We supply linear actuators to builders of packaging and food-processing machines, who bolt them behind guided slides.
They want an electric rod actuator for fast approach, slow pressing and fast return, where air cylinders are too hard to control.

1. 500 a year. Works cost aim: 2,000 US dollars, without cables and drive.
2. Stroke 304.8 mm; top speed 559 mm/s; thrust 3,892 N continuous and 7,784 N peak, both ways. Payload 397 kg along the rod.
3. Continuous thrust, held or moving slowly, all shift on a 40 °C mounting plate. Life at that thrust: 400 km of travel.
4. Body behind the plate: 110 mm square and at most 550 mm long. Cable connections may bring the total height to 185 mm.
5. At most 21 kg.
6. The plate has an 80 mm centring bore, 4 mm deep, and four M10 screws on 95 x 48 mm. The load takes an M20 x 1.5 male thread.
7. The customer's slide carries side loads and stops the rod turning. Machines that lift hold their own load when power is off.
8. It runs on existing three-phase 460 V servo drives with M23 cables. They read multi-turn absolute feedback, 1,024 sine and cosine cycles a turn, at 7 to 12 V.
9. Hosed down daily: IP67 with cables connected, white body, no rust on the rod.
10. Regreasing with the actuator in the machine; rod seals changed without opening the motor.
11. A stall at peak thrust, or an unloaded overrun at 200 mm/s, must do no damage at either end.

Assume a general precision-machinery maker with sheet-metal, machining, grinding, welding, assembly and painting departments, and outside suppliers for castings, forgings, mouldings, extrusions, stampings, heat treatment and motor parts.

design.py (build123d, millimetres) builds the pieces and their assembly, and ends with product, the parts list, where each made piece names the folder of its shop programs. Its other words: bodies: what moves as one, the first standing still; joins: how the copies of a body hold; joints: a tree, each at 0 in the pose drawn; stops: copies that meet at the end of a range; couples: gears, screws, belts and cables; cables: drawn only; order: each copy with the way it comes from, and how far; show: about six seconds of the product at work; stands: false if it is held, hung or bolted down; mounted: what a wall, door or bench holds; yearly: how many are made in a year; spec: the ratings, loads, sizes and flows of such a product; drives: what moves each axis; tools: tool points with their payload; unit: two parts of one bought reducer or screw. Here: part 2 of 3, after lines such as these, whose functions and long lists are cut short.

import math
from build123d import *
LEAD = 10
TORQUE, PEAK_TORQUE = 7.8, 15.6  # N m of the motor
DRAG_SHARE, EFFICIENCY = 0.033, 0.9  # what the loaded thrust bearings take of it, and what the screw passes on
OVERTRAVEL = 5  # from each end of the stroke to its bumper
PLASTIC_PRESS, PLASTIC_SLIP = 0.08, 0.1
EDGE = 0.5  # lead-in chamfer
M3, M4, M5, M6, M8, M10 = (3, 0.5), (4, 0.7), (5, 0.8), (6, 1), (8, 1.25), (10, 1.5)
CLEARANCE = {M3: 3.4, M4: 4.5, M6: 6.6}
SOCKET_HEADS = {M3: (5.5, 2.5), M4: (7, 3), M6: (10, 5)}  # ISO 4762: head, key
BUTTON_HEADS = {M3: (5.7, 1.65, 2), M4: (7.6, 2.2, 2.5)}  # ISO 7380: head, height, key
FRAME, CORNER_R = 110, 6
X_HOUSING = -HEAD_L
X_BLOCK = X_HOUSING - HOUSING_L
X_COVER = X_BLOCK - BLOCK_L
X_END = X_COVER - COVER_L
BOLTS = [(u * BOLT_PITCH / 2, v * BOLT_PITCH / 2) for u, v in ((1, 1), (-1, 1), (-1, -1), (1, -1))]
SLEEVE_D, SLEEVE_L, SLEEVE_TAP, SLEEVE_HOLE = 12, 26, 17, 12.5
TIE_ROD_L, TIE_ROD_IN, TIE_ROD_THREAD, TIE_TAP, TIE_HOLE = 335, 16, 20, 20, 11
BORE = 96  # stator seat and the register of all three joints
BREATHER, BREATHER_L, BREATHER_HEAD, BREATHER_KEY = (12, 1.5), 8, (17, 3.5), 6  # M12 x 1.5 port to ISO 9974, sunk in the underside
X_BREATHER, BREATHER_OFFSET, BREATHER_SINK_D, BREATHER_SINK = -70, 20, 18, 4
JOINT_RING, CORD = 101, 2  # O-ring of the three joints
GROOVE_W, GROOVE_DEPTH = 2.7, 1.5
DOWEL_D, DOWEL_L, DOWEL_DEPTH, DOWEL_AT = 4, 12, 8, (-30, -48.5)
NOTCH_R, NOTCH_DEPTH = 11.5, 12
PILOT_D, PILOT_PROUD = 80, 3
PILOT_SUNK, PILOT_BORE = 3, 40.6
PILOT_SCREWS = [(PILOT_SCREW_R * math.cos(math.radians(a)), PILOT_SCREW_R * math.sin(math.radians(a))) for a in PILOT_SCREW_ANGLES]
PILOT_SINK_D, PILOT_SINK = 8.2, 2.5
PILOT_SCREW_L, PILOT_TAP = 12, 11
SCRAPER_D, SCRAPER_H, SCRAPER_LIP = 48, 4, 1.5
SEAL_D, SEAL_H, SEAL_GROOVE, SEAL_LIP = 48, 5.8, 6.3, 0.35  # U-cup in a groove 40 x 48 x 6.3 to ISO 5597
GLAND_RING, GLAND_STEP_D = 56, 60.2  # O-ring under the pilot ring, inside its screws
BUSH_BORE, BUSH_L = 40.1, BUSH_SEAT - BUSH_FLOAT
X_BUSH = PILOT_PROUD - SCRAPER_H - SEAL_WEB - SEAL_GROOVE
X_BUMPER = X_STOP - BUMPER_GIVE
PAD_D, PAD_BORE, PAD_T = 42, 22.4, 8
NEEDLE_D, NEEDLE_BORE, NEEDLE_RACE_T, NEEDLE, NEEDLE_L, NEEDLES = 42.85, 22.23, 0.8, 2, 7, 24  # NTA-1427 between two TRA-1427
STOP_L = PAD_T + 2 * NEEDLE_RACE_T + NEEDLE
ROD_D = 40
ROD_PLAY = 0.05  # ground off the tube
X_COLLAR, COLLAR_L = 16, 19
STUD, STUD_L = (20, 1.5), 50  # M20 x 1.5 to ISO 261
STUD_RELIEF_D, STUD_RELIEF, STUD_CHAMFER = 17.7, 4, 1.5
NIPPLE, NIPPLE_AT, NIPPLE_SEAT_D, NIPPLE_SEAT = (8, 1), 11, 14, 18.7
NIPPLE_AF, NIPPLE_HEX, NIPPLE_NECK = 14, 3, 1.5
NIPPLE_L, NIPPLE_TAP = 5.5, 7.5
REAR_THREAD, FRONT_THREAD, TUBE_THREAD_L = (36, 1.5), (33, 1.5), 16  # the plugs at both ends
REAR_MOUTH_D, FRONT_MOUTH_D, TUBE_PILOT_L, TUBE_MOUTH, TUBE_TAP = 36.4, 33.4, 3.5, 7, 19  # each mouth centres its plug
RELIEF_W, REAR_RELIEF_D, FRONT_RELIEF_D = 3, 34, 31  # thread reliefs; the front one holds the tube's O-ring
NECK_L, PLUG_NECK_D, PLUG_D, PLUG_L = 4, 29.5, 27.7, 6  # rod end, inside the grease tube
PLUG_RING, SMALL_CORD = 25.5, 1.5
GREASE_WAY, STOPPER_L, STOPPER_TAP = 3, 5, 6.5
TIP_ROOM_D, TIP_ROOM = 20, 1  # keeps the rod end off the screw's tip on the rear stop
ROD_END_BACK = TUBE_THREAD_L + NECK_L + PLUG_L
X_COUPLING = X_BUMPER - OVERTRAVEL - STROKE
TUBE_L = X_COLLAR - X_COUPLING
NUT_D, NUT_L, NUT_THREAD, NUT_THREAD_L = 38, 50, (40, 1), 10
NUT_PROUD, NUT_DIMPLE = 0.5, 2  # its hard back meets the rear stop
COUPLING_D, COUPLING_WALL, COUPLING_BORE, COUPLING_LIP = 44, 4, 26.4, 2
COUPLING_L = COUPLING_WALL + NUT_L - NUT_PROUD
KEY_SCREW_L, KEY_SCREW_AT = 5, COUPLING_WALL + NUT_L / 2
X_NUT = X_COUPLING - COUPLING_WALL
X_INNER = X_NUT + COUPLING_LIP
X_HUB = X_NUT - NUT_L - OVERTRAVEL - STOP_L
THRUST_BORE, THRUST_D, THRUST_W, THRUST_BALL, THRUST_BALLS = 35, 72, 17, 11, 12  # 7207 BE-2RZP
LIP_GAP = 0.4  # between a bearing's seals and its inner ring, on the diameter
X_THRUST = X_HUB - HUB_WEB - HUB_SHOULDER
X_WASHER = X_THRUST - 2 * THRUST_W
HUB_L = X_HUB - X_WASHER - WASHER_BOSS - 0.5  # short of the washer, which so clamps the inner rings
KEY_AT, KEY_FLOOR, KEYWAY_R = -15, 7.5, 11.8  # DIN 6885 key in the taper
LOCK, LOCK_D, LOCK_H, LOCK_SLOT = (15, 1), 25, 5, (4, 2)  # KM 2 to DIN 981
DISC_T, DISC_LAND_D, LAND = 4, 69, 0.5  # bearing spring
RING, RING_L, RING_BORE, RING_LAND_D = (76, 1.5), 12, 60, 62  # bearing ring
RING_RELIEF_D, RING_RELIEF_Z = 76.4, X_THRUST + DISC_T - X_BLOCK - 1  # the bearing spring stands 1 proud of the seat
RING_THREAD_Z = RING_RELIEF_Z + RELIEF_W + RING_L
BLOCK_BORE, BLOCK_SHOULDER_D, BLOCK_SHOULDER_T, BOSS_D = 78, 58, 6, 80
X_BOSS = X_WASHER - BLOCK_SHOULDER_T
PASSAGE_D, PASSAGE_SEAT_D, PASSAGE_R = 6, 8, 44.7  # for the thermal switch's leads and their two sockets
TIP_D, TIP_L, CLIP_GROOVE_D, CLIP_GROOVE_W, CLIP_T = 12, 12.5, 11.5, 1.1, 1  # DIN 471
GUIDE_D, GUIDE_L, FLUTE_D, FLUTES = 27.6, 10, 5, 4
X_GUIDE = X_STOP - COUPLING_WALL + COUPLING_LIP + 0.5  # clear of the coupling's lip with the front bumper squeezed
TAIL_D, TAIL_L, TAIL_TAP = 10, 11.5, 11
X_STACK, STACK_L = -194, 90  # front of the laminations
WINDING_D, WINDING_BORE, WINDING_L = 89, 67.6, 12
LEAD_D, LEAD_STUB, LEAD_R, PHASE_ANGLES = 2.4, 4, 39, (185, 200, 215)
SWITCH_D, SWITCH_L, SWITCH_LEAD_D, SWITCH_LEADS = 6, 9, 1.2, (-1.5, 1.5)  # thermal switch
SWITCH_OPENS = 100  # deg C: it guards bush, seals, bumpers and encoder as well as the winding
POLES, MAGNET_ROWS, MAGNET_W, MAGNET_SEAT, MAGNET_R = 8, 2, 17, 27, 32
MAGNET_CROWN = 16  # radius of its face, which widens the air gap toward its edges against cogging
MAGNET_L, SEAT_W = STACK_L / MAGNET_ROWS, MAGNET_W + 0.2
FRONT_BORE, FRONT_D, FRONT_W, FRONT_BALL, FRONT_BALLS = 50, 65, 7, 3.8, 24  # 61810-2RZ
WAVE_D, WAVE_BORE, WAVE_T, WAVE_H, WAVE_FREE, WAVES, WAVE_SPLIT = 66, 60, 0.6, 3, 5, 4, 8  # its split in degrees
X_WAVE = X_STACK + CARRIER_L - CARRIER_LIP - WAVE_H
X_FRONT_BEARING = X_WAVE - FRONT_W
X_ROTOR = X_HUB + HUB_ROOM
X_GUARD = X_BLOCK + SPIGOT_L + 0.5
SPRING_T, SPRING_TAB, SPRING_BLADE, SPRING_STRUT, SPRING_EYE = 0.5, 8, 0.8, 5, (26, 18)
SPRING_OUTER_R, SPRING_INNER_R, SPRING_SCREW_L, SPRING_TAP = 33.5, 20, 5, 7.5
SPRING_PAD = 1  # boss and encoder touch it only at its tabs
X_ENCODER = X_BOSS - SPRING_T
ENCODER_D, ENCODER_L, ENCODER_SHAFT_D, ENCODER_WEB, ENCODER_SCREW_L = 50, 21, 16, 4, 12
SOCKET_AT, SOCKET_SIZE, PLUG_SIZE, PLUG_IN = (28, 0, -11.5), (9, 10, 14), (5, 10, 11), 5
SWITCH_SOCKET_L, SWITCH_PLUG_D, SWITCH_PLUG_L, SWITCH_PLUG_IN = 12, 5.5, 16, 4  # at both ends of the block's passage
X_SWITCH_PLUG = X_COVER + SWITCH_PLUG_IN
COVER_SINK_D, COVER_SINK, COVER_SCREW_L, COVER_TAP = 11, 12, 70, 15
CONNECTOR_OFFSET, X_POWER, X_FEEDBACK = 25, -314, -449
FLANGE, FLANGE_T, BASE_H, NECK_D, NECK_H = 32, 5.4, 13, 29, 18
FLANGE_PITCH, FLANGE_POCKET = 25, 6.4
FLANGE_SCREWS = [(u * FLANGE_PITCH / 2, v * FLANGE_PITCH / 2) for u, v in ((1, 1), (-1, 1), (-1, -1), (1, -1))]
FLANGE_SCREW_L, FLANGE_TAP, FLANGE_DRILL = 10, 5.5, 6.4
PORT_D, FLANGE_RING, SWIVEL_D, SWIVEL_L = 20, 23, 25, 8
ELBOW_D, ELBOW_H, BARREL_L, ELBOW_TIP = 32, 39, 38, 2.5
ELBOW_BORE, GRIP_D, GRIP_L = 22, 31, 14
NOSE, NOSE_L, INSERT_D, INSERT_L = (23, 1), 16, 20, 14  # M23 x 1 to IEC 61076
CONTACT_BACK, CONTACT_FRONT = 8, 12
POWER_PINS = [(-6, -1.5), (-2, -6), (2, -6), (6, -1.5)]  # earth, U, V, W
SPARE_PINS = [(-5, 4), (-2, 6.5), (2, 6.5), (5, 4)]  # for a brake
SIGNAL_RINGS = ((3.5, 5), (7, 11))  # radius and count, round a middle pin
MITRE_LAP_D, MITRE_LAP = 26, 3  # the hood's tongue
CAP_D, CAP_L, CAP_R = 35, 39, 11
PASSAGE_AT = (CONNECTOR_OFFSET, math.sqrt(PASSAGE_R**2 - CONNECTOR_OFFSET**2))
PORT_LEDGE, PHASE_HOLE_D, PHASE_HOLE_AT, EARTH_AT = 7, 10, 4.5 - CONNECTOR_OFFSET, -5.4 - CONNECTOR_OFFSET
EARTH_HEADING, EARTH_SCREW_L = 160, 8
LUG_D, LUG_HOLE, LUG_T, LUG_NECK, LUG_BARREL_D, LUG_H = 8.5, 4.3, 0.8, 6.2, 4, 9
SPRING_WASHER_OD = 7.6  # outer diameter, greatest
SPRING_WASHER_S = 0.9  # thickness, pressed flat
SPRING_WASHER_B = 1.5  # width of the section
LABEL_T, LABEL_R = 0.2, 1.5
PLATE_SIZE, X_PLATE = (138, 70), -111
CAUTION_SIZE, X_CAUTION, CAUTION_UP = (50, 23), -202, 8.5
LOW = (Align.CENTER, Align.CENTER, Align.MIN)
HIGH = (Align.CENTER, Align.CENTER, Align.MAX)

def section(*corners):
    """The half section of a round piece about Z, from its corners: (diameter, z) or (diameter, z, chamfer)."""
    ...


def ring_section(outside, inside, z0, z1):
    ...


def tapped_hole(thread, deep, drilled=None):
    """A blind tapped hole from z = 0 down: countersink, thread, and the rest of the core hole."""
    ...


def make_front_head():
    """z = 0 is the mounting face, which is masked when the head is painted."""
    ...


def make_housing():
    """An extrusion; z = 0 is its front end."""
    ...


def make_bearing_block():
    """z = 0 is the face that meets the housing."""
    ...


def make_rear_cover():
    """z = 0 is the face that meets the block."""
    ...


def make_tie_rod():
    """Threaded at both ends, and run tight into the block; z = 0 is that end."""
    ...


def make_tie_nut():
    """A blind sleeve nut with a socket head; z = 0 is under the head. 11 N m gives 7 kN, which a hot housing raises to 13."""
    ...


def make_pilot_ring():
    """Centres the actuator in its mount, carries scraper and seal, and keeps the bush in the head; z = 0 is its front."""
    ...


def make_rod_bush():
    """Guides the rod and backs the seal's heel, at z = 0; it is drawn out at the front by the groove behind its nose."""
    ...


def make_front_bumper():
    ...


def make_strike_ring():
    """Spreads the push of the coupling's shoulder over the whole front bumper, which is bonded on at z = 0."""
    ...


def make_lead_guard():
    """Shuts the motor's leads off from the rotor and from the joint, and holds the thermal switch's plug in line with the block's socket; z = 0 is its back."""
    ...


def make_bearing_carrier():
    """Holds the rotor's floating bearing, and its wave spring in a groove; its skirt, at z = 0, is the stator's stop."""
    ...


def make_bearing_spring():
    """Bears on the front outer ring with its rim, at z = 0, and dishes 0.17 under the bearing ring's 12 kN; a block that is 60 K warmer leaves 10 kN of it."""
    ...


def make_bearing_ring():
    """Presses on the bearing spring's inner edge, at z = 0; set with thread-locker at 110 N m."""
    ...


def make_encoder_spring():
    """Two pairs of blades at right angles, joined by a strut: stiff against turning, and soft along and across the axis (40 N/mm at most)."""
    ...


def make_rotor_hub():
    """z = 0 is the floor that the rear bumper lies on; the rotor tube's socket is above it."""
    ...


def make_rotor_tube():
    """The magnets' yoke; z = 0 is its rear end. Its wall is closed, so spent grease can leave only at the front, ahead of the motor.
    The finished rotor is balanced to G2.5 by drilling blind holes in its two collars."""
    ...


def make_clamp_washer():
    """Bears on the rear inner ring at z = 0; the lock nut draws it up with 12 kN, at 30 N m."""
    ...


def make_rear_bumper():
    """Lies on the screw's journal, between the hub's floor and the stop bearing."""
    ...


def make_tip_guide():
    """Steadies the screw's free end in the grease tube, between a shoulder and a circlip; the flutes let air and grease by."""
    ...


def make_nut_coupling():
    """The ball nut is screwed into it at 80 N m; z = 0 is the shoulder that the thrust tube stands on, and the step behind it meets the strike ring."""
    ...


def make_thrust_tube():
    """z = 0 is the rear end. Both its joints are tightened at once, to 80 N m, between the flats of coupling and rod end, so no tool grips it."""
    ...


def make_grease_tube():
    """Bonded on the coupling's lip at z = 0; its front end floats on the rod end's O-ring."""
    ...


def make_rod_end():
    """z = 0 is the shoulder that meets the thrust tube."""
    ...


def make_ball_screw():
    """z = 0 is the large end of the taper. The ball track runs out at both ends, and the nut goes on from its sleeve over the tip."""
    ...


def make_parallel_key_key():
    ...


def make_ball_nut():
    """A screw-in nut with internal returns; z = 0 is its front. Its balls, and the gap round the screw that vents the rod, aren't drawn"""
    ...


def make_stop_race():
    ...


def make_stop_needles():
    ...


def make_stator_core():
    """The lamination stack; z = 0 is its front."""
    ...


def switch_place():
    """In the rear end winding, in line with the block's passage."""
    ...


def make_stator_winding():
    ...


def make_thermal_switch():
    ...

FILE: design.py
def make_magnet():
    """A loaf: flat on its seat at x = 0, round toward the air gap."""
    with BuildPart() as magnet:
        with BuildSketch():
            Rectangle(MAGNET_R, MAGNET_W, align=(Align.MIN, Align.CENTER))
            with Locations((MAGNET_R - MAGNET_SEAT - MAGNET_CROWN, 0)):
                Circle(MAGNET_CROWN, mode=Mode.INTERSECT)
        extrude(amount=MAGNET_L)
        chamfer(magnet.edges().filter_by(GeomType.CIRCLE), 0.3)
    return magnet.part


def race(bore, outside, width, pitch, ball, open_below=None):
    """A bearing ring from z = 0 up, with its groove; on an angular-contact ring one shoulder is left off."""
    with BuildPart() as ring:
        with BuildSketch(Plane.XZ) as half:
            with Locations(((bore + outside) / 4, width / 2)):
                Rectangle((outside - bore) / 2, width)
            chamfer(half.vertices(), 0.05 * width)
            with Locations((pitch / 2, width / 2)):
                Circle(ball / 2 + 0.02, mode=Mode.SUBTRACT)
                if open_below is not None:
                    Rectangle(0.92 * ball, width, align=(Align.CENTER, Align.MAX if open_below else Align.MIN), mode=Mode.SUBTRACT)
        revolve(axis=Axis.Z)
    return ring.part


def caged_balls(width, pitch, ball, count):
    with BuildPart() as balls:
        revolve(ring_section(pitch + 0.2 * ball, pitch - 0.2 * ball, width / 2 - 0.35 * ball, width / 2 + 0.35 * ball), Axis.Z)
        with Locations((0, 0, width / 2)):
            with PolarLocations(pitch / 2, count):
                Sphere(ball / 2)
    return balls.part


THRUST_PITCH, FRONT_PITCH = (THRUST_BORE + THRUST_D) / 2, (FRONT_BORE + FRONT_D) / 2


def sealed(ring, outside, width, lands):
    """An outer ring with the two seals that keep its grease in, each reaching to the inner ring's land on its side; they are drawn as one with it"""
    sunk, thick = 0.04 * width, 0.07 * width
    with BuildPart() as whole:
        add(ring)
        for land, z in zip(lands, (sunk, width - sunk - thick)):
            revolve(ring_section(outside - 0.2 * width, land + LIP_GAP, z, z + thick), Axis.Z)
    return whole.part


def make_thrust_outer_ring():
    ring = race(THRUST_PITCH + 0.45 * THRUST_BALL, THRUST_D, THRUST_W, THRUST_PITCH, THRUST_BALL, open_below=False)
    return sealed(ring, THRUST_D, THRUST_W, (THRUST_PITCH - 0.92 * THRUST_BALL, THRUST_PITCH - 0.45 * THRUST_BALL))


def make_thrust_inner_ring():
    return race(THRUST_BORE, THRUST_PITCH - 0.45 * THRUST_BALL, THRUST_W, THRUST_PITCH, THRUST_BALL, open_below=True)


def make_thrust_balls():
    return caged_balls(THRUST_W, THRUST_PITCH, THRUST_BALL, THRUST_BALLS)


def make_front_outer_ring():
    ring = race(FRONT_PITCH + 0.6 * FRONT_BALL, FRONT_D, FRONT_W, FRONT_PITCH, FRONT_BALL)
    return sealed(ring, FRONT_D, FRONT_W, 2 * [FRONT_PITCH - 0.6 * FRONT_BALL])


def make_front_inner_ring():
    return race(FRONT_BORE, FRONT_PITCH - 0.6 * FRONT_BALL, FRONT_W, FRONT_PITCH, FRONT_BALL)


def make_front_balls():
    return caged_balls(FRONT_W, FRONT_PITCH, FRONT_BALL, FRONT_BALLS)


def make_wave_spring():
    """One split turn, which springs out into its groove; 38 N/mm, drawn at its working height."""
    rise, steps = (WAVE_H - WAVE_T) / 2, 12 * WAVES
    turns = [math.radians(WAVE_SPLIT / 2 + (360 - WAVE_SPLIT) * k / steps) for k in range(steps + 1)]
    rims = [Edge.make_spline([(d / 2 * math.cos(a), d / 2 * math.sin(a), rise + rise * math.cos(WAVES * a)) for a in turns]) for d in (WAVE_BORE, WAVE_D)]
    with BuildPart() as spring:
        extrude(Face.make_surface_from_curves(*rims), amount=WAVE_T, dir=(0, 0, 1))
    return spring.part


def make_encoder():
    """The body, with its socket; z = 0 is the top of its two pads."""
    with BuildPart() as body:
        revolve(section((ENCODER_SHAFT_D + 0.1, -SPRING_PAD), (ENCODER_D, -SPRING_PAD, EDGE), (ENCODER_D, -ENCODER_L, 1.5), (ENCODER_SHAFT_D + 0.1, -ENCODER_L)), Axis.Z)
        with PolarLocations(SPRING_INNER_R, 2):
            Cylinder(SPRING_TAB / 2, SPRING_PAD, align=HIGH)
        with Locations(SOCKET_AT):
            Box(*SOCKET_SIZE)
        with Locations(plug_place()):
            add(make_encoder_plug(-0.04), mode=Mode.SUBTRACT)
        with PolarLocations(SPRING_INNER_R, 2):
            add(tapped_hole(M3, SPRING_TAP), mode=Mode.SUBTRACT)
    return body.part


def plug_place():
    return Location((SOCKET_AT[0], PLUG_IN - SOCKET_SIZE[1] / 2 - PLUG_SIZE[1] / 2, SOCKET_AT[2]))


def make_encoder_plug(grown=0):
    with BuildPart() as plug:
        Box(PLUG_SIZE[0] + grown, PLUG_SIZE[1], PLUG_SIZE[2] + grown)
        with Locations((PLUG_SIZE[0] / 2, 0, PLUG_SIZE[2] / 4)):  # key
            Box(2, PLUG_SIZE[1], 1.5)
    return plug.part


def make_switch_plug(grown=0):
    """Two poles, with a flat for a key; z = 0 is its nose."""
    with BuildPart() as plug:
        Cylinder((SWITCH_PLUG_D + grown) / 2, SWITCH_PLUG_L, align=HIGH)
        with Locations((0, SWITCH_PLUG_D - 0.5, 0)):
            Box(SWITCH_PLUG_D, SWITCH_PLUG_D, SWITCH_PLUG_IN, align=HIGH, mode=Mode.SUBTRACT)
    return plug.part


def make_switch_socket():
    """Bedded in silicone against a step in the block's passage; z = 0 is its funnelled mouth."""
    d = PASSAGE_SEAT_D - 2 * PLASTIC_SLIP
    with BuildPart() as socket:
        revolve(section((0, 0.7), (SWITCH_PLUG_D - 0.2, 0.7), (SWITCH_PLUG_D + 1.2, 0), (d, 0), (d, SWITCH_SOCKET_L, EDGE), (0, SWITCH_SOCKET_L)), Axis.Z)
        with Locations((0, 0, SWITCH_PLUG_IN)):
            add(make_switch_plug(-0.04), mode=Mode.SUBTRACT)
    return socket.part


def make_encoder_shaft():
    """A blind hollow shaft, drawn onto the screw's tail by a central screw."""
    floor, back = SPRING_T - TAIL_L, 1 - ENCODER_L
    with BuildPart() as shaft:
        revolve(section(
            (TAIL_D + 0.02, 0, EDGE), (ENCODER_SHAFT_D, 0), (ENCODER_SHAFT_D, back), (8, back), (8, floor - ENCODER_WEB), (CLEARANCE[M4], floor - ENCODER_WEB),
            (CLEARANCE[M4], floor), (TAIL_D + 0.02, floor),
        ), Axis.Z)
    return shaft.part


# ---------------------------------------------------------------- bought: connectors, which stand upright on z = 0 and point to +X


def make_connector_flange():
    with BuildPart() as flange:
        with BuildSketch():
            RectangleRounded(FLANGE, FLANGE, 3)
        extrude(amount=BASE_H)
        chamfer(flange.faces().sort_by(Axis.Z)[-1].edges(), 1.2)
        Cylinder(NECK_D / 2, NECK_H, align=LOW)
        with BuildSketch(Plane.XY.offset(FLANGE_T)):  # pockets for the screw heads
            with Locations(*[(u + math.copysign(FLANGE_POCKET / 2, u), v + math.copysign(FLANGE_POCKET / 2, v)) for u, v in FLANGE_SCREWS]):
                RectangleRounded(2 * FLANGE_POCKET, 2 * FLANGE_POCKET, FLANGE_POCKET / 2)
        extrude(amount=NECK_H, mode=Mode.SUBTRACT)
        with Locations(*FLANGE_SCREWS):
            Hole(CLEARANCE[M3] / 2)
        revolve(section((0, 0), (PORT_D, 0), (PORT_D, NECK_H - SWIVEL_L), (SWIVEL_D, NECK_H - SWIVEL_L), (SWIVEL_D, NECK_H), (0, NECK_H)), Axis.Z, mode=Mode.SUBTRACT)
        revolve(ring_section(FLANGE_RING + 2 * SMALL_CORD + 0.6, FLANGE_RING - 0.6, 0, 0.75 * SMALL_CORD), Axis.Z, mode=Mode.SUBTRACT)
    return flange.part


MITRE = Plane((0, 0, ELBOW_H), z_dir=(1, 0, 1))
BARREL = Plane((0, 0, ELBOW_H), x_dir=(0, 1, 0), z_dir=(1, 0, 0))
MITRE_TIP = Plane((ELBOW_TIP - ELBOW_D / 2, 0, ELBOW_H + ELBOW_D / 2 - ELBOW_TIP), z_dir=(-1, 0, 1))
INSERT_AT = BARREL_L + GRIP_L - INSERT_L + 4


def mitre_tongue(d):
    with BuildPart() as tongue:
        revolve(ring_section(d, ELBOW_BORE, 0, 2 * ELBOW_H), Axis.Z)
        split(bisect_by=MITRE, keep=Keep.BOTTOM)
        split(bisect_by=MITRE.offset(-MITRE_LAP), keep=Keep.TOP)
    return tongue.part


def make_connector_elbow():
    top = ELBOW_H + ELBOW_D
    with BuildPart() as elbow:
        revolve(section(
            (ELBOW_BORE, NECK_H - SWIVEL_L), (SWIVEL_D + 0.02, NECK_H - SWIVEL_L, EDGE), (SWIVEL_D + 0.02, NECK_H), (ELBOW_D, NECK_H, 1.2), (ELBOW_D, top), (ELBOW_BORE, top),
        ), Axis.Z)
        split(bisect_by=MITRE, keep=Keep.BOTTOM)
        split(bisect_by=MITRE_TIP, keep=Keep.BOTTOM)
        add(mitre_tongue(MITRE_LAP_D), mode=Mode.SUBTRACT)
    return elbow.part


def make_connector_hood():
    grip, nose = BARREL_L + GRIP_L, BARREL_L + GRIP_L + NOSE_L
    with BuildPart() as hood:
        revolve(BARREL * section(
            (ELBOW_BORE, -ELBOW_D), (ELBOW_D, -ELBOW_D), (ELBOW_D, BARREL_L), (GRIP_D, BARREL_L), (GRIP_D, grip, 1), (NOSE[0], grip), (NOSE[0], nose, EDGE),
            (INSERT_D, nose), (INSERT_D, INSERT_AT), (ELBOW_BORE, INSERT_AT),
        ), Axis(BARREL.origin, BARREL.z_dir))
        split(bisect_by=MITRE, keep=Keep.TOP)
        add(mitre_tongue(MITRE_LAP_D + 0.04))
        split(bisect_by=MITRE_TIP, keep=Keep.BOTTOM)
    return hood.part


def pin_pattern(power):
    """The contacts seen along the barrel: four of 2 mm and four spare for power, seventeen of 1 mm for feedback."""
    with BuildSketch() as pins:
        if power:
            with Locations(*POWER_PINS):
                Circle(1)
            with Locations(*SPARE_PINS):
                Circle(0.5)
        else:
            Circle(0.5)
            for radius, count in SIGNAL_RINGS:
                with PolarLocations(radius, count, 90):
                    Circle(0.5)
    return BARREL * pins.sketch


def insert(power):
    with BuildPart() as disc:
        with BuildSketch(BARREL.offset(INSERT_AT)):
            Circle(INSERT_D / 2)
            with Locations((0, INSERT_D / 2)):  # keyway for the plug
                Rectangle(2, 2, mode=Mode.SUBTRACT)
        extrude(amount=INSERT_L)
        extrude(pin_pattern(power), amount=INSERT_AT + INSERT_L, dir=(1, 0, 0), mode=Mode.SUBTRACT)
    return disc.part


def contacts(power):
    with BuildPart() as pins:
        extrude(Pos(INSERT_AT - CONTACT_BACK, 0, 0) * pin_pattern(power), amount=CONTACT_BACK + INSERT_L + CONTACT_FRONT - 2, dir=(1, 0, 0))
    return pins.part


def make_power_insert():
    return insert(True)


def make_power_contacts():
    return contacts(True)


def make_feedback_insert():
    return insert(False)


def make_feedback_contacts():
    return contacts(False)


def make_cap():
    """z = 0 is its mouth."""
    wall = (CAP_D - 0.97 * GRIP_D) / 2  # stretched 3 % onto the hood
    with BuildPart() as cap:
        Cylinder(CAP_D / 2, CAP_L, align=LOW)
        fillet(cap.edges().sort_by(Axis.Z)[-1], CAP_R)
        with BuildPart(mode=Mode.SUBTRACT) as room:
            Cylinder(CAP_D / 2 - wall, CAP_L - wall, align=LOW)
            fillet(room.edges().sort_by(Axis.Z)[-1], CAP_R - wall)
    return cap.part


def make_earth_terminal():
    """A ring terminal on z = 0, its barrel bent upright at +X."""
    with BuildPart() as lug:
        with BuildSketch():
            Circle(LUG_D / 2)
            with Locations((LUG_NECK / 2, 0)):
                SlotCenterToCenter(LUG_NECK, LUG_BARREL_D)
            Circle(LUG_HOLE / 2, mode=Mode.SUBTRACT)
        extrude(amount=LUG_T)
        with BuildSketch():
            with Locations((LUG_NECK, 0)):
                Circle(LUG_BARREL_D / 2)
                Circle(LEAD_D / 2 + 0.05, mode=Mode.SUBTRACT)
        extrude(amount=LUG_H)
    return lug.part


# ---------------------------------------------------------------- bought: seals, fasteners, labels


def make_scraper():
    """z = 0 is flush with the pilot ring."""
    d = ROD_D - ROD_PLAY
    with BuildPart() as scraper:
        revolve(section(
            (SCRAPER_D + 0.08, -SCRAPER_H, 0.3), (SCRAPER_D + 0.08, 0), (d + 4.5, 0), (d + 1.2, SCRAPER_LIP), (d - 0.3, SCRAPER_LIP), (d - 0.3, SCRAPER_LIP - 0.6), (d + 2, -1), (d + 2, -SCRAPER_H),
        ), Axis.Z)
    return scraper.part


def make_rod_seal():
    """A U-cup, its lips drawn into rod and groove; the heel is at z = 0. The lips face outward, so the suction of an extending rod presses them shut."""
    d, mid, h = ROD_D - ROD_PLAY, (ROD_D + SEAL_D) / 2, SEAL_H
    with BuildPart() as seal:
        revolve(section(
            (mid, 0.55 * h), (mid - 1.5, h), (d + 1, h), (d - 2 * SEAL_LIP, 0.82 * h), (d + 0.5, 0.4 * h), (d + 0.5, 0),
            (SEAL_D - 0.5, 0), (SEAL_D - 0.5, 0.4 * h), (SEAL_D + 2 * SEAL_LIP, 0.82 * h), (SEAL_D - 1, h), (mid + 1.5, h),
        ), Axis.Z)
    return seal.part


def make_breather():
    """Lets air by, but no water; a purge hose may take its place. z = 0 is under the head. Its membrane and sealing ring are drawn as one with it"""
    (d, h), bore = BREATHER_HEAD, BREATHER[0] - 4
    with BuildPart() as plug:
        revolve(section((0, h), (d, h, EDGE), (d, 0), (BREATHER[0], 0), (BREATHER[0], -BREATHER_L, 0.8), (bore, -BREATHER_L), (bore, -2), (0, -2)), Axis.Z)
        with BuildSketch(Plane.XY.offset(h)):
            RegularPolygon(BREATHER_KEY / 2, 6, major_radius=False)
        extrude(amount=-h - 1, mode=Mode.SUBTRACT)
    return plug.part


def make_o_ring(bore, cord):
    with BuildPart() as ring:
        Torus((bore + cord) / 2, cord / 2)
    return ring.part


def make_grease_fitting():
    """A flush fitting with a funnel; z = 0 is its seat. Its check ball is drawn as one with it"""
    top = NIPPLE_NECK + NIPPLE_HEX
    with BuildPart() as fitting:
        with BuildSketch(Plane.XY.offset(NIPPLE_NECK)):
            RegularPolygon(NIPPLE_AF / 2, 6, major_radius=False)
        extrude(amount=NIPPLE_HEX)
        revolve(section((0, NIPPLE_NECK), (1.2 * NIPPLE_AF, NIPPLE_NECK), (1.2 * NIPPLE_AF, top - 0.9), (NIPPLE_AF - 0.5, top), (0, top)), Axis.Z, mode=Mode.INTERSECT)
        revolve(section((0, NIPPLE_NECK), (NIPPLE_SEAT_D - 1, NIPPLE_NECK), (NIPPLE_SEAT_D - 1, 0), (NIPPLE[0], 0), (NIPPLE[0], -NIPPLE_L, EDGE), (0, -NIPPLE_L)), Axis.Z)
        revolve(section((0, top), (NIPPLE_AF - 3, top), (2, top - 1), (2, top - 1.5), (0, top - 1.2)), Axis.Z, mode=Mode.SUBTRACT)
        with Locations((0, 0, -NIPPLE_L)):
            Cylinder(GREASE_WAY / 2, NIPPLE_L + 1, align=LOW, mode=Mode.SUBTRACT)
    return fitting.part


def make_cap_screw(thread, length):
    """ISO 4762; z = 0 is under the head."""
    d, (head, key) = thread[0], SOCKET_HEADS[thread]
    with BuildPart() as screw:
        revolve(section((0, d), (head, d, 0.09 * d), (head, 0), (d, 0), (d, -length, min(0.12 * d, 0.6)), (0, -length)), Axis.Z)
        with BuildSketch(Plane.XY.offset(d)):
            RegularPolygon(key / 2, 6, major_radius=False)
        extrude(amount=-0.55 * d, mode=Mode.SUBTRACT)
    return screw.part


def make_button_screw(thread, length):
    """ISO 7380; z = 0 is under the head."""
    d, (head, high, key) = thread[0], BUTTON_HEADS[thread]
    with BuildPart() as screw:
        with BuildSketch(Plane.XZ):
            with BuildLine():
                Polyline((head / 2, 0.1 * d), (head / 2, 0), (0, 0), (0, high), (head / 4, high))
                RadiusArc((head / 4, high), (head / 2, 0.1 * d), 0.55 * head)
            make_face()
        revolve(axis=Axis.Z)
        revolve(section((0, 0), (d, 0), (d, -length, d / 8), (0, -length)), Axis.Z)
        with BuildSketch(Plane.XY.offset(high)):
            RegularPolygon(key / 2, 6, major_radius=False)
        extrude(amount=-0.6 * key, mode=Mode.SUBTRACT)
    return screw.part


def make_set_screw(thread, length):
    """ISO 4026; z = 0 is its top."""
    d = thread[0]
    with BuildPart() as screw:
        revolve(section((0, 0), (d, 0), (d, -length, 0.12 * d), (0, -length)), Axis.Z)
        with BuildSketch():
            RegularPolygon(d / 4, 6, major_radius=False)
        extrude(amount=-0.45 * d, mode=Mode.SUBTRACT)
    return screw.part


def make_lock_nut():
    """Slotted for a pin socket; z = 0 is its clamping face."""
    wide, deep = LOCK_SLOT
    with BuildPart() as nut:
        revolve(section((LOCK[0], 0), (LOCK_D, 0, 1), (LOCK_D, LOCK_H, 0.3), (LOCK[0], LOCK_H)), Axis.Z)
        with PolarLocations(LOCK_D / 2, 4):
            Box(2 * deep, wide, LOCK_H, align=LOW, mode=Mode.SUBTRACT)
    return nut.part


def make_spring_washer_washer():
    with BuildPart() as washer:
        Cylinder(SPRING_WASHER_OD / 2, SPRING_WASHER_S, align=(Align.CENTER, Align.CENTER, Align.MIN))
        Cylinder(SPRING_WASHER_OD / 2 - SPRING_WASHER_B, 3 * SPRING_WASHER_S, mode=Mode.SUBTRACT)
        with Locations(Location((SPRING_WASHER_OD / 2, 0, SPRING_WASHER_S / 2), (30, 0, 0))):  # the slanting split
            Box(SPRING_WASHER_OD / 2, 0.12 * SPRING_WASHER_B + 0.1, 4 * SPRING_WASHER_S, mode=Mode.SUBTRACT)
    return washer.part


def make_dowel():
    with BuildPart() as dowel:
        revolve(section((0, 0), (DOWEL_D, 0, 0.4), (DOWEL_D, DOWEL_L, 0.4), (0, DOWEL_L)), Axis.Z)
    return dowel.part


def make_circlip():
    inner, band, lug = CLIP_GROOVE_D / 2, 1.8, 3.3
    with BuildPart() as clip:
        with BuildSketch():
            with Locations((0, 0.2 * band)):
                Circle(inner + 0.8 * band)
            Rectangle(2.7 * lug, inner + lug, align=(Align.CENTER, Align.MAX))
            Circle(inner + lug, mode=Mode.INTERSECT)
            Circle(inner, mode=Mode.SUBTRACT)
            Rectangle(0.8 * lug, 2 * inner, align=(Align.CENTER, Align.MAX), mode=Mode.SUBTRACT)
            with PolarLocations(inner + lug / 2, 2, 247, 46, endpoint=True):  # for the pliers
                Circle(0.8, mode=Mode.SUBTRACT)
        extrude(amount=CLIP_T)
    return clip.part


def make_label(size):
    with BuildPart() as label:
        with BuildSketch():
            RectangleRounded(*size, LABEL_R)
        extrude(amount=LABEL_T)
    return label.part


# ---------------------------------------------------------------- assembly


def at(x, u=0, v=0):
    """A place on or beside the centre line, Z forward."""
    return Plane((x, u, FRAME / 2 + v), x_dir=(0, 1, 0), z_dir=(1, 0, 0)).location


def turned(x, u=0, v=0):
    """The same with Z rearward."""
    return at(x, u, v) * Rot(180, 0, 0)


def point(x, u=0, v=0):
    return [x, u, FRAME / 2 + v]


POWER, FEEDBACK = Location((X_POWER, -CONNECTOR_OFFSET, FRAME)), Location((X_FEEDBACK, CONNECTOR_OFFSET, FRAME))
CONNECTORS = (POWER, FEEDBACK)
THRUST_PAIR = (at(X_THRUST - THRUST_W), turned(X_THRUST - THRUST_W))  # back to back
EARTH = Location((X_POWER, EARTH_AT, FRAME - PORT_LEDGE), (0, 0, EARTH_HEADING))
RING_SUNK = GROOVE_DEPTH / 2

if __name__ == "__main__":
    tie_rod, tie_nut, cover_screw = make_tie_rod(), make_tie_nut(), make_cap_screw(M6, COVER_SCREW_L)
    flange_screw, spring_screw, pilot_screw = make_cap_screw(M3, FLANGE_SCREW_L), make_button_screw(M3, SPRING_SCREW_L), make_button_screw(M4, PILOT_SCREW_L)
    joint_ring, flange_ring = make_o_ring(JOINT_RING, CORD), make_o_ring(FLANGE_RING, SMALL_CORD)
    outer_ring, inner_ring, balls = make_thrust_outer_ring(), make_thrust_inner_ring(), make_thrust_balls()
    flange, elbow, hood, cap = make_connector_flange(), make_connector_elbow(), make_connector_hood(), make_cap()
    magnet, dowel, stop_race, switch_socket, switch_plug = make_magnet(), make_dowel(), make_stop_race(), make_switch_socket(), make_switch_plug()
    assembly = Compound(children=[
        at(X_HOUSING) * make_housing(),  # Housing-1
        at(0) * make_front_head(),  # Front head-1
        at(X_BLOCK) * make_bearing_block(),  # Bearing block-1
        at(X_COVER) * make_rear_cover(),  # Rear cover-1
        *[at(X_BLOCK - TIE_ROD_IN, u, v) * tie_rod for u, v in BOLTS],  # Tie rod
        *[at(-NOTCH_DEPTH, u, v) * tie_nut for u, v in BOLTS],  # Tie nut
        *[turned(X_END + COVER_SINK, u, v) * cover_screw for u, v in BOLTS],  # Cover screw
        *[at(x - DOWEL_L / 2, *DOWEL_AT) * dowel for x in (X_HOUSING, X_BLOCK, X_COVER)],  # Dowel
        *[at(x) * joint_ring for x in (X_HOUSING + RING_SUNK, X_BLOCK - RING_SUNK, X_COVER - RING_SUNK)],  # Joint O-ring
        at(PILOT_PROUD) * make_pilot_ring(),  # Pilot ring-1
        *[at(PILOT_PROUD - PILOT_SINK, u, v) * pilot_screw for u, v in PILOT_SCREWS],  # Pilot screw
        at(PILOT_PROUD) * make_scraper(),  # Scraper-1
        at(X_BUSH) * make_rod_seal(),  # Rod seal-1
        at(X_BUSH) * make_rod_bush(),  # Rod bush-1

        at(-PILOT_SUNK - RING_SUNK) * make_o_ring(GLAND_RING, CORD),  # Pilot O-ring-1
        at(X_BUMPER) * make_front_bumper(),  # Front bumper-1
        at(X_BUMPER) * make_strike_ring(),  # Strike ring-1
        Location((X_BREATHER, BREATHER_OFFSET, BREATHER_SINK), (180, 0, 0)) * make_breather(),  # Breather-1
        at(X_STACK) * make_stator_core(),  # Stator core-1
        at(X_STACK) * make_stator_winding(),  # Stator winding-1
        at(X_STACK) * switch_place() * make_thermal_switch(),  # Thermal switch-1
        at(X_GUARD) * make_lead_guard(),  # Lead guard-1
        at(X_STACK) * make_bearing_carrier(),  # Bearing carrier-1
        at(X_WAVE) * make_wave_spring(),  # Wave spring-1
        at(X_FRONT_BEARING) * make_front_outer_ring(),  # Front bearing outer ring-1
        at(X_FRONT_BEARING) * make_front_inner_ring(),  # Front bearing inner ring-1
        at(X_FRONT_BEARING) * make_front_balls(),  # Front bearing balls-1
        *[place * outer_ring for place in THRUST_PAIR],  # Thrust bearing outer ring
        *[place * inner_ring for place in THRUST_PAIR],  # Thrust bearing inner ring
        *[place * balls for place in THRUST_PAIR],  # Thrust bearing balls
        at(X_THRUST) * make_bearing_spring(),  # Bearing spring-1
        at(X_THRUST + DISC_T) * make_bearing_ring(),  # Bearing ring-1
        at(X_HUB) * make_rotor_hub(),  # Rotor hub-1
        at(X_ROTOR) * make_rotor_tube(),  # Rotor tube-1
        *[at(X_STACK - row * MAGNET_L) * Rot(0, 0, 360 / POLES * pole) * Pos(MAGNET_SEAT, 0, -MAGNET_L) * magnet for row in range(MAGNET_ROWS) for pole in range(POLES)],  # Magnet
        at(X_HUB) * make_ball_screw(),  # Ball screw-1
        Location(point(X_HUB + KEY_AT, KEY_FLOOR), (-90, 0, 0)) * make_parallel_key_key(),  # Key-1
        at(X_WASHER) * make_clamp_washer(),  # Clamp washer-1
        turned(X_WASHER) * make_lock_nut(),  # Lock nut-1
        at(X_HUB) * make_rear_bumper(),  # Rear bumper-1
        *[at(X_HUB + z) * stop_race for z in (PAD_T, STOP_L - NEEDLE_RACE_T)],  # Stop bearing race
        at(X_HUB + PAD_T + NEEDLE_RACE_T) * make_stop_needles(),  # Stop bearing needles-1
        at(X_GUIDE) * make_tip_guide(),  # Tip guide-1
        at(X_GUIDE + GUIDE_L) * make_circlip(),  # Circlip-1
        at(X_NUT) * make_ball_nut(),  # Ball nut-1
        at(X_COUPLING) * make_nut_coupling(),  # Nut coupling-1
        Location(point(X_COUPLING - KEY_SCREW_AT, 0, NUT_D / 2 - NUT_DIMPLE + KEY_SCREW_L)) * make_set_screw(M4, KEY_SCREW_L),  # Key screw-1
        at(X_COUPLING) * make_thrust_tube(),  # Thrust tube-1
        at(X_INNER) * make_grease_tube(),  # Grease tube-1
        at(X_COLLAR - TUBE_PILOT_L - RELIEF_W / 2) * make_o_ring(FRONT_RELIEF_D, SMALL_CORD),  # Tube O-ring-1
        at(X_COLLAR) * make_rod_end(),  # Rod end-1
        at(X_COLLAR - ROD_END_BACK + PLUG_L / 2) * make_o_ring(PLUG_RING, SMALL_CORD),  # Grease O-ring-1
        turned(X_COLLAR - ROD_END_BACK + TIP_ROOM) * make_set_screw(M5, STOPPER_L),  # Passage plug-1
        Location(point(X_COLLAR + NIPPLE_AT, 0, NIPPLE_SEAT)) * make_grease_fitting(),  # Grease fitting-1
        at(X_ENCODER) * make_encoder(),  # Encoder-1
        at(X_ENCODER) * make_encoder_shaft(),  # Encoder shaft-1
        at(X_ENCODER) * plug_place() * make_encoder_plug(),  # Encoder plug-1
        *[place * switch_socket for place in (at(X_COVER, *PASSAGE_AT), turned(X_BLOCK, *PASSAGE_AT))],  # Switch socket
        *[place * switch_plug for place in (at(X_SWITCH_PLUG, *PASSAGE_AT), turned(X_BLOCK - SWITCH_PLUG_IN, *PASSAGE_AT))],  # Switch plug
        turned(X_BOSS - TAIL_L - ENCODER_WEB) * make_cap_screw(M4, ENCODER_SCREW_L),  # Encoder screw-1
        at(X_ENCODER) * make_encoder_spring(),  # Encoder spring-1
        *[at(X_BOSS, u, 0) * spring_screw for u in (SPRING_INNER_R, -SPRING_INNER_R)],  # Spring screw
        *[turned(X_ENCODER, 0, v) * spring_screw for v in (SPRING_OUTER_R, -SPRING_OUTER_R)],  # Spring screw
        EARTH * make_earth_terminal(),  # Earth terminal-1
        EARTH * Pos(0, 0, LUG_T) * make_spring_washer_washer(),  # Earth washer-1
        EARTH * Pos(0, 0, LUG_T + SPRING_WASHER_S) * make_cap_screw(M4, EARTH_SCREW_L),  # Earth screw-1
        *[place * flange for place in CONNECTORS],  # Connector flange
        *[place * Pos(0, 0, 0.375 * SMALL_CORD) * flange_ring for place in CONNECTORS],  # Flange O-ring
        *[place * Pos(u, v, FLANGE_T) * flange_screw for place in CONNECTORS for u, v in FLANGE_SCREWS],  # Flange screw
        POWER * elbow,  # Power connector elbow-1
        POWER * hood,  # Power connector hood-1
        POWER * make_power_insert(),  # Power connector insert-1
        POWER * make_power_contacts(),  # Power connector contacts-1
        FEEDBACK * elbow,  # Feedback connector elbow-1
        FEEDBACK * hood,  # Feedback connector hood-1
        FEEDBACK * make_feedback_insert(),  # Feedback connector insert-1
        FEEDBACK * make_feedback_contacts(),  # Feedback connector contacts-1
        *[place * BARREL.offset(BARREL_L).location * cap for place in CONNECTORS],  # Cap
        Location((X_PLATE, 0, FRAME)) * make_label(PLATE_SIZE),  # Rating plate-1
        Location(point(X_CAUTION, -FRAME / 2, CAUTION_UP), (90, 0, 0)) * make_label(CAUTION_SIZE),  # Caution label-1
    ])


def thread(size, male, start, end):
    return {"male": male, "d": size[0], "pitch": size[1], "from": list(start), "to": list(end)}


def on_axis(size, male, z0, z1):
    return thread(size, male, (0, 0, z0), (0, 0, z1))


def copies(name, count, first=1):
    return [f"{name}-{n}" for n in range(first, first + count)]


def made(folder, material, finish, **more):
    return {"folder": folder, "material": material, "finish": finish, **more}


def bought(name, material, finish, grams, **more):
    return {"bought": name, "material": material, "finish": finish, "grams": grams, **more}


FORE, AFT, UP, DOWN = [1, 0, 0], [-1, 0, 0], [0, 0, 1], [0, 0, -1]


def put(what, way, travel):
    return {"put": what if isinstance(what, list) else [what], "from": way, "travel": travel}


def connector_steps(kind, n):
    return [put(f"Flange O-ring-{n}", UP, 20), put(f"Connector flange-{n}", UP, 20), put(copies("Flange screw", 4, first=4 * n - 3), UP, 30),
            put([f"{kind} connector {part}-1" for part in ("elbow", "hood", "insert", "contacts")], UP, 20)]


def through_connector(x, side, u, v, down, foot=None):
    """A lead's way from its contact (u, v), back along the hood and down the elbow at `down` from its axis, to y = foot in the port."""
    y, z, bend = side * CONNECTOR_OFFSET + u, FRAME + ELBOW_H + v, 13
    return [["frame", [x + INSERT_AT - CONTACT_BACK, y, z], AFT], ["frame", [x + down + bend, y, z], AFT], ["frame", [x + down, y, z - bend], DOWN],
            ["frame", [x + down, foot or y, FRAME + 2], DOWN]]


def phase_lead(pin, down, angle, colour):
    """Down through the port and a quarter turn round the lead guard, which is the slack for crimping, to the end winding."""
    x, end, r = X_POWER + down, X_STACK - STACK_L - WINDING_L - LEAD_STUB, LEAD_R + 2
    return {"d": LEAD_D, "finish": colour, "through": [
        *through_connector(X_POWER, -1, *pin, down, PHASE_HOLE_AT), ["frame", [x, PHASE_HOLE_AT, FRAME - PORT_LEDGE - 4], DOWN],
        around(x, r, 140, 1), around(x, r, angle - math.degrees((end - x) / r), 1), around(end, LEAD_R, angle, 0)]}


def switch_leads(u):
    """From socket to socket through the block, and from the plug in the lead guard to the thermal switch."""
    y, v = PASSAGE_AT[0] + u, PASSAGE_AT[1]
    end = (at(X_STACK) * switch_place() * Pos(u, 0, -LEAD_STUB)).position
    runs = ((point(X_COVER + SWITCH_SOCKET_L, y, v), point(X_BLOCK - SWITCH_SOCKET_L, y, v)), (point(X_BLOCK - SWITCH_PLUG_IN + SWITCH_PLUG_L, y, v), list(end)))
    return [{"d": SWITCH_LEAD_D, "finish": "white plastic", "through": [["frame", place, FORE] for place in run]} for run in runs]


def around(x, r, angle, way):
    """A point of a lead that runs round the centre line; way is 1 as the angle rises, -1 as it falls, 0 where it turns back."""
    c, s = math.cos(math.radians(angle)), math.sin(math.radians(angle))
    return ["frame", point(x, r * c, r * s), [0, -way * s, way * c] if way else FORE]


def switch_pair():
    """Two cores from the feedback connector to the switch's plug, with a bight beside the boss that lets the cover come off."""
    r, bend, down, end = (BOSS_D + BORE) / 4, 10, 4, X_SWITCH_PLUG - SWITCH_PLUG_L
    near, far = end - bend, end - 3 * bend
    return {"d": 3, "finish": "white plastic", "through": [
        *through_connector(X_FEEDBACK, 1, 0, -SIGNAL_RINGS[1][0], down), ["frame", point(X_FEEDBACK + down, CONNECTOR_OFFSET, 46), DOWN],
        around(X_FEEDBACK + down, r, 40, -1), around(far + bend / 2, r, 10, -1), around(far, r, -20, -1), around(far + bend, r, -33, 0),
        around(near, r, -20, 1), around(near, r, 10, 1), around(near, r, 43, 1), ["frame", point(end, *PASSAGE_AT), FORE]]}


def encoder_lead():
    """Eight cores from the feedback connector, three quarters round the encoder so that the cover can come off, to the plug."""
    r, down, x = 38, -5, PLUG_END.X
    return {"d": 4, "finish": "grey plastic", "through": [
        *through_connector(X_FEEDBACK, 1, 0, 0, down), ["frame", point(X_FEEDBACK + down, CONNECTOR_OFFSET, 49), DOWN],
        ["frame", point(X_FEEDBACK + down - 10, CONNECTOR_OFFSET - 8, 36), [-0.78, -0.62, 0]],
        *[around(x, r, angle, 1) for angle in (110, 145, 180, 225, 270)], ["frame", list(PLUG_END), UP]]}


WHITE = "#ecebe8 paint"
STATOR = f"wound stator 96 x {STACK_L}, 12 slots, 3-phase 460 V, {TORQUE} N m, 6.8 A, with thermal switch"
BALL_SCREW = "ball screw and nut 25 x 10, screw-in nut 38 x 50 with four circuits and no wipers, ends to drawing, 15.4 kN"
THRUST_BEARING = "angular contact ball bearing 7207 BE-2RZP, sealed and greased for life, 35 x 72 x 17, for pairing with 0.02 of end play, 29 kN"  # its fits turn that play into a light preload
FRONT_BEARING = "thin section bearing 61810-2RZ, sealed and greased for life, 50 x 65 x 7, radial, 6.1 kN"
STOP_BEARING = "needle thrust bearing NTA-1427 with two races TRA-1427, 22.23 x 42.85 x 3.6, 77 kN static"
ENCODER = "multi-turn absolute encoder, hollow shaft 10, 1024 sin/cos, 4096 turns, 7 to 12 V"
POWER_PLUG = "M23 angled power connector, 8 pins, 630 V 30 A, IP67"
FEEDBACK_PLUG = "M23 angled signal connector, 17 pins, 125 V 7 A, IP67"
TRAVEL = [-OVERTRAVEL, X_BUMPER - X_COUPLING]  # bumper to bumper; the drive uses 0 to STROKE
MAGNETS = copies("Magnet", POLES * MAGNET_ROWS)
STOP_PARTS = [*copies("Stop bearing race", 2), "Stop bearing needles-1"]
LUG_END = (EARTH * Pos(LUG_NECK, 0, LUG_H)).position
FORCE_PER_TORQUE = (1 - DRAG_SHARE) * EFFICIENCY * math.tau / LEAD * 1000  # N at the nut for each N m; seals and the rod's weight take up to 370 N of it
PLUG_END = (at(X_ENCODER) * plug_place() * Pos(0, -PLUG_SIZE[1] / 2, 0)).position

product = {
    "name": "Electric rod actuator, 110 mm frame, 304.8 mm stroke",
    "yearly": 500,
    "pieces": {
        "Housing": made("housing", "aluminium 6063-T6", WHITE, inside="aluminium"),
        "Front head": made("front_head", "aluminium 6061-T6", WHITE, inside="aluminium"),  # its mounting face is bare too
        "Bearing block": made("bearing_block", "aluminium 6061-T6", WHITE, inside="aluminium",
                              threads=[on_axis(RING, False, RING_RELIEF_Z + RELIEF_W, RING_THREAD_Z), *[thread(M8, False, (u, v, 0), (u, v, -TIE_TAP)) for u, v in BOLTS]]),
        "Rear cover": made("rear_cover", "aluminium 6061-T6", WHITE, inside="aluminium"),
        "Tie rod": made("tie_rod", "alloy steel 42CrMo4", "zinc steel", threads=[on_axis(M8, True, 0, TIE_ROD_IN), on_axis(M8, True, TIE_ROD_L - TIE_ROD_THREAD, TIE_ROD_L)]),
        "Tie nut": made("tie_nut", "stainless steel 420", WHITE, threads=[on_axis(M8, False, -SLEEVE_L, SLEEVE_TAP - SLEEVE_L)]),  # only its head is white
        "Pilot ring": made("pilot_ring", "stainless steel 316", "stainless steel"),
        "Rod bush": made("rod_bush", "acetal (POM)", "ivory plastic"),
        "Front bumper": made("front_bumper", "TPU", "amber rubber"),  # 95 Shore A
        "Rear bumper": made("rear_bumper", "TPU", "amber rubber"),  # 95 Shore A
        "Strike ring": made("strike_ring", "alloy steel 42CrMo4", "blackened steel"),
        "Lead guard": made("lead_guard", "PA6-GF30 V0", "black plastic"),
        "Bearing carrier": made("bearing_carrier", "aluminium 6061-T6", "aluminium"),
        "Bearing spring": made("bearing_spring", "alloy steel 42CrMo4", "blackened steel"),
        "Bearing ring": made("bearing_ring", "steel C45", "blackened steel", threads=[on_axis(RING, True, LAND, RING_L)]),
        "Encoder spring": made("encoder_spring", "stainless spring steel 301", "stainless steel"),
        "Rotor hub": made("rotor_hub", "alloy steel 42CrMo4", "steel"),
        "Rotor tube": made("rotor_tube", "structural steel S355", "steel"),
        "Clamp washer": made("clamp_washer", "alloy steel 42CrMo4", "blackened steel"),
        "Tip guide": made("tip_guide", "acetal (POM)", "ivory plastic"),
        "Nut coupling": made("nut_coupling", "alloy steel 42CrMo4", "blackened steel",
                             threads=[on_axis(REAR_THREAD, True, TUBE_PILOT_L + RELIEF_W, TUBE_THREAD_L), on_axis(NUT_THREAD, False, -COUPLING_L, NUT_THREAD_L - NUT_L - COUPLING_WALL)]),
        "Thrust tube": made("thrust_tube", "stainless steel 316", "stainless steel",
                            threads=[on_axis(REAR_THREAD, False, TUBE_MOUTH, TUBE_TAP), on_axis(FRONT_THREAD, False, TUBE_L - TUBE_TAP, TUBE_L - TUBE_MOUTH)]),
        "Grease tube": made("grease_tube", "stainless steel 304", "stainless steel"),
        "Rod end": made("rod_end", "stainless steel 316", "stainless steel",
                        threads=[on_axis(FRONT_THREAD, True, -TUBE_THREAD_L, -TUBE_PILOT_L - RELIEF_W), on_axis(STUD, True, COLLAR_L + STUD_RELIEF, COLLAR_L + STUD_L)]),
        "Stator core": bought(STATOR, "laminated silicon steel", "dark grey steel", 1800),
        "Stator winding": bought(STATOR, "copper, potted", "copper", 1015),
        "Thermal switch": bought(STATOR, f"bimetal switch {SWITCH_OPENS} C in a sleeve", "white plastic", 2),
        "Magnet": bought(f"neodymium loaf magnet 45 x 17 x 5, crown R{MAGNET_CROWN}, N42SH", "neodymium", "nickel", 24.1),
        "Ball screw": bought(BALL_SCREW, "bearing steel", "bright steel", 1465,
                             threads=[on_axis(LOCK, True, X_BOSS - X_HUB, 1 - HUB_L), on_axis(M4, False, X_BOSS - X_HUB - TAIL_L, X_BOSS - X_HUB - TAIL_L + TAIL_TAP)]),
        "Ball nut": bought(BALL_SCREW, "bearing steel", "grey steel", 250, threads=[on_axis(NUT_THREAD, True, -NUT_L, NUT_THREAD_L - NUT_L)]),
        "Stop bearing race": bought(STOP_BEARING, "bearing steel", "ground steel", 6.6),
        "Stop bearing needles": bought(STOP_BEARING, "bearing steel", "grey steel", 9),
        "Thrust bearing outer ring": bought(THRUST_BEARING, "bearing steel", "ground steel", 130),
        "Thrust bearing inner ring": bought(THRUST_BEARING, "bearing steel", "ground steel", 80),
        "Thrust bearing balls": bought(THRUST_BEARING, "steel balls in a brass cage", "brass", 72),
        "Front bearing outer ring": bought(FRONT_BEARING, "bearing steel", "ground steel", 24),
        "Front bearing inner ring": bought(FRONT_BEARING, "bearing steel", "ground steel", 20),
        "Front bearing balls": bought(FRONT_BEARING, "steel balls in a brass cage", "brass", 7),
        "Wave spring": bought(f"split wave spring {WAVE_D} x {WAVE_BORE} x {WAVE_T}, {WAVES} waves, free height {WAVE_FREE}, 75 N at {WAVE_H}", "spring steel", "bright steel", 2.8),
        "Encoder": bought(ENCODER, "aluminium", "aluminium", 95,
                          threads=[thread(M3, False, (u, 0, 0), (u, 0, -SPRING_TAP)) for u in (SPRING_INNER_R, -SPRING_INNER_R)]),
        "Encoder shaft": bought(ENCODER, "stainless steel", "stainless steel", 22),
        "Encoder plug": bought("keyed crimp plug, 8 pins, 1.25 mm", "PA66", "ivory plastic", 0.6),
        "Switch socket": bought("round crimp socket 7.8 x 12, 2 pins, 50 V 3 A", "PA66", "black plastic", 0.7),
        "Switch plug": bought("round keyed crimp plug, 2 pins, 50 V 3 A", "PA66", "ivory plastic", 0.5),
        "Connector flange": bought("square flange for M23 swivel connectors", "zinc", WHITE, 45),
        "Power connector elbow": bought(POWER_PLUG, "zinc", WHITE, 55),
        "Power connector hood": bought(POWER_PLUG, "zinc", WHITE, 95),
        "Power connector insert": bought(POWER_PLUG, "PA66", "black plastic", 5),
        "Power connector contacts": bought(POWER_PLUG, "brass, gold plated", "gold", 4),
        "Feedback connector elbow": bought(FEEDBACK_PLUG, "zinc", WHITE, 55),
        "Feedback connector hood": bought(FEEDBACK_PLUG, "zinc", WHITE, 95),
        "Feedback connector insert": bought(FEEDBACK_PLUG, "PA66", "black plastic", 5),
        "Feedback connector contacts": bought(FEEDBACK_PLUG, "brass, gold plated", "gold", 3.5),
        "Cap": bought("soft vinyl protective cap 30 x 37", "TPE", "#9c1a20 plastic", 11),
        "Earth terminal": bought("crimp ring terminal M4, bare, bent 90 degrees, 1.5-2.5 mm2", "copper, tinned", "tin", 0.8),
        "Scraper": bought("rod scraper 40 x 48 x 4, polyurethane in a stainless press-in case", "TPU", "black rubber", 3),  # case and lip as one
        "Rod seal": bought(f"rod seal {ROD_D} x {SEAL_D} x {SEAL_H}, polyurethane u-cup", "TPU", "blue rubber", 3.2),
        "Breather": bought("membrane breather plug M12x1.5 with sealing ring, hexagon socket 6, IP68", "stainless steel 316", "stainless steel", 10,
                           threads=[on_axis(BREATHER, True, -BREATHER_L, 0)]),
        "Joint O-ring": {"bought": f"ORING {JOINT_RING}x{CORD}", "material": "rubber NBR"},
        "Tube O-ring": {"bought": f"ORING {FRONT_RELIEF_D}x{SMALL_CORD}", "material": "rubber NBR"},
        "Pilot O-ring": {"bought": f"ORING {GLAND_RING}x{CORD}", "material": "rubber NBR"},
        "Grease O-ring": {"bought": f"ORING {PLUG_RING}x{SMALL_CORD}", "material": "rubber NBR"},
        "Flange O-ring": {"bought": f"ORING {FLANGE_RING}x{SMALL_CORD}", "material": "rubber NBR"},
        "Grease fitting": bought("flush grease nipple M8x1, funnel type, hexagon 14", "stainless steel 316", "stainless steel", 6, threads=[on_axis(NIPPLE, True, -NIPPLE_L, 0)]),
        "Cover screw": {"bought": f"ISO4762 M6x{COVER_SCREW_L}", "material": "stainless steel 316", "finish": WHITE},
        "Flange screw": {"bought": f"ISO4762 M3x{FLANGE_SCREW_L}", "material": "stainless steel 316", "finish": WHITE},
        "Pilot screw": {"bought": f"ISO7380 M4x{PILOT_SCREW_L}", "material": "stainless steel 316", "finish": "stainless steel"},
        "Spring screw": {"bought": f"ISO7380 M3x{SPRING_SCREW_L}"},
        "Encoder screw": {"bought": f"ISO4762 M4x{ENCODER_SCREW_L}"},
        "Earth screw": {"bought": f"ISO4762 M4x{EARTH_SCREW_L}"},
        "Earth washer": bought("spring lock washer M4, DIN 127 B, 4.1 x 7.6 x 0.9", "zinc steel", "zinc steel", 0.186),
        "Key screw": {"bought": f"ISO4026 M4x{KEY_SCREW_L}"},
        "Passage plug": {"bought": f"ISO4026 M5x{STOPPER_L}", "material": "stainless steel 316"},
        "Key": bought("parallel key DIN6885 A 4 x 4 x 20, steel C45", "steel C45", "bright steel", 2.4),
        "Lock nut": bought("slotted shaft nut KM 2, M15x1, 25 x 5, DIN 981", "steel C45", "bright steel", 10, threads=[on_axis(LOCK, False, 0, LOCK_H)]),
        "Dowel": {"bought": f"ISO2338 {DOWEL_D}x{DOWEL_L}"},
        "Circlip": bought("shaft circlip DIN 471 12 x 1, groove 11.5 x 1.1", "spring steel", "blackened spring steel", 0.5),
        "Rating plate": bought("self-adhesive polyester label 138 x 70", "PET", "#9a989c plastic", 2.6),
        "Caution label": bought("self-adhesive polyester label 50 x 23", "PET", "#eac51c plastic", 0.3),
    },
    "bodies": {
        "frame": ["Housing-1"],
        "rod": ["Thrust tube-1", "Grease tube-1", "Rod end-1", "Nut coupling-1", "Ball nut-1", "Key screw-1", "Tube O-ring-1", "Grease O-ring-1", "Passage plug-1", "Grease fitting-1"],
        # The bearings' balls and cages go round at about 0.4 of the rotor's speed, and the stop bearing's front race stands still while the nut is on it
        "rotor": ["Rotor hub-1", "Rotor tube-1", *MAGNETS, "Ball screw-1", "Key-1", "Clamp washer-1", "Lock nut-1", "Tip guide-1", "Circlip-1", "Encoder shaft-1", "Encoder screw-1",
                  "Front bearing inner ring-1", "Front bearing balls-1", *copies("Thrust bearing inner ring", 2), *copies("Thrust bearing balls", 2),
                  "Rear bumper-1", *STOP_PARTS],
    },
    "joins": [
        ["Stator core-1", "Housing-1", "glue"], ["Lead guard-1", "Housing-1", "glue"], ["Switch plug-2", "Lead guard-1", "glue"],
        ["Bearing carrier-1", "Housing-1", "press"], ["Rotor tube-1", "Rotor hub-1", "press"],  # both are shrunk in
        ["Dowel-1", "Housing-1", "press"], ["Dowel-2", "Housing-1", "press"], ["Dowel-3", "Bearing block-1", "press"],
        ["Front bumper-1", "Front head-1", "glue"], ["Strike ring-1", "Front bumper-1", "glue"], ["Scraper-1", "Pilot ring-1", "press"],
        ["Wave spring-1", "Bearing carrier-1", "snap"], ["Grease tube-1", "Nut coupling-1", "glue"],
        *[[ring, "Bearing block-1", "press"] for ring in copies("Thrust bearing outer ring", 2)],
        ["Front bearing inner ring-1", "Rotor tube-1", "press"],
        *[[ring, "Rotor hub-1", "press"] for ring in copies("Thrust bearing inner ring", 2)],
        *[[name, "Rotor tube-1", "glue"] for name in MAGNETS],
        ["Ball screw-1", "Rotor hub-1", "press"], ["Tip guide-1", "Ball screw-1", "press"], ["Circlip-1", "Ball screw-1", "snap"],
        *[[name, "Bearing block-1", "glue"] for name in copies("Switch socket", 2)],
        ["Encoder plug-1", "Encoder-1", "press"], ["Switch plug-1", "Switch socket-1", "press"],  # friction latches that a finger undoes
        # Each elbow swivels in its flange against a friction ring, and its hood is screwed on over a gasket
        ["Power connector elbow-1", "Connector flange-1", "press"], ["Feedback connector elbow-1", "Connector flange-2", "press"],
        *[[f"{kind} connector hood-1", f"{kind} connector elbow-1", "press"] for kind in ("Power", "Feedback")],
        ["Cap-1", "Power connector hood-1", "press"], ["Cap-2", "Feedback connector hood-1", "press"],  # dust caps, pulled off by hand for the cables
        ["Rating plate-1", "Housing-1", "glue"], ["Caution label-1", "Housing-1", "glue"],
        # Thread-locker, with activator on stainless, on threads that turn, shake or take reversing torque; it also seals the tube's rear thread
        ["Bearing ring-1", "Bearing block-1", "glue"], ["Lock nut-1", "Ball screw-1", "glue"], ["Encoder screw-1", "Ball screw-1", "glue"],
        *[[name, "Nut coupling-1", "glue"] for name in ("Ball nut-1", "Key screw-1", "Thrust tube-1")],
        *[[name, "Rod end-1", "glue"] for name in ("Thrust tube-1", "Passage plug-1")],
        *[[name, "Encoder-1", "glue"] for name in copies("Spring screw", 2)],
        *[[name, "Bearing block-1", "glue"] for name in copies("Spring screw", 2, first=3)],
        *[[name, "Front head-1", "glue"] for name in copies("Pilot screw", 3)],
    ],
    "joints": [  # the round rod is free to turn until its guided load, which takes up to 12.4 N m, is fitted
        {"name": "stroke", "type": "slide", "on": "frame", "moves": "rod", "at": point(X_BUSH - BUSH_L / 2), "axis": FORE, "range": TRAVEL},
        {"name": "rotor", "type": "hinge", "on": "frame", "moves": "rotor", "at": point(X_THRUST - THRUST_W), "axis": FORE},
    ],
    "stops": [  # for a stall at peak thrust or an overrun at up to 250 mm/s: the drive keeps 5 short of each
        {"joint": "stroke", "at": TRAVEL[0], "between": ["Ball nut-1", "Stop bearing race-2"]},
        {"joint": "stroke", "at": TRAVEL[1], "between": ["Nut coupling-1", "Strike ring-1"]},
    ],
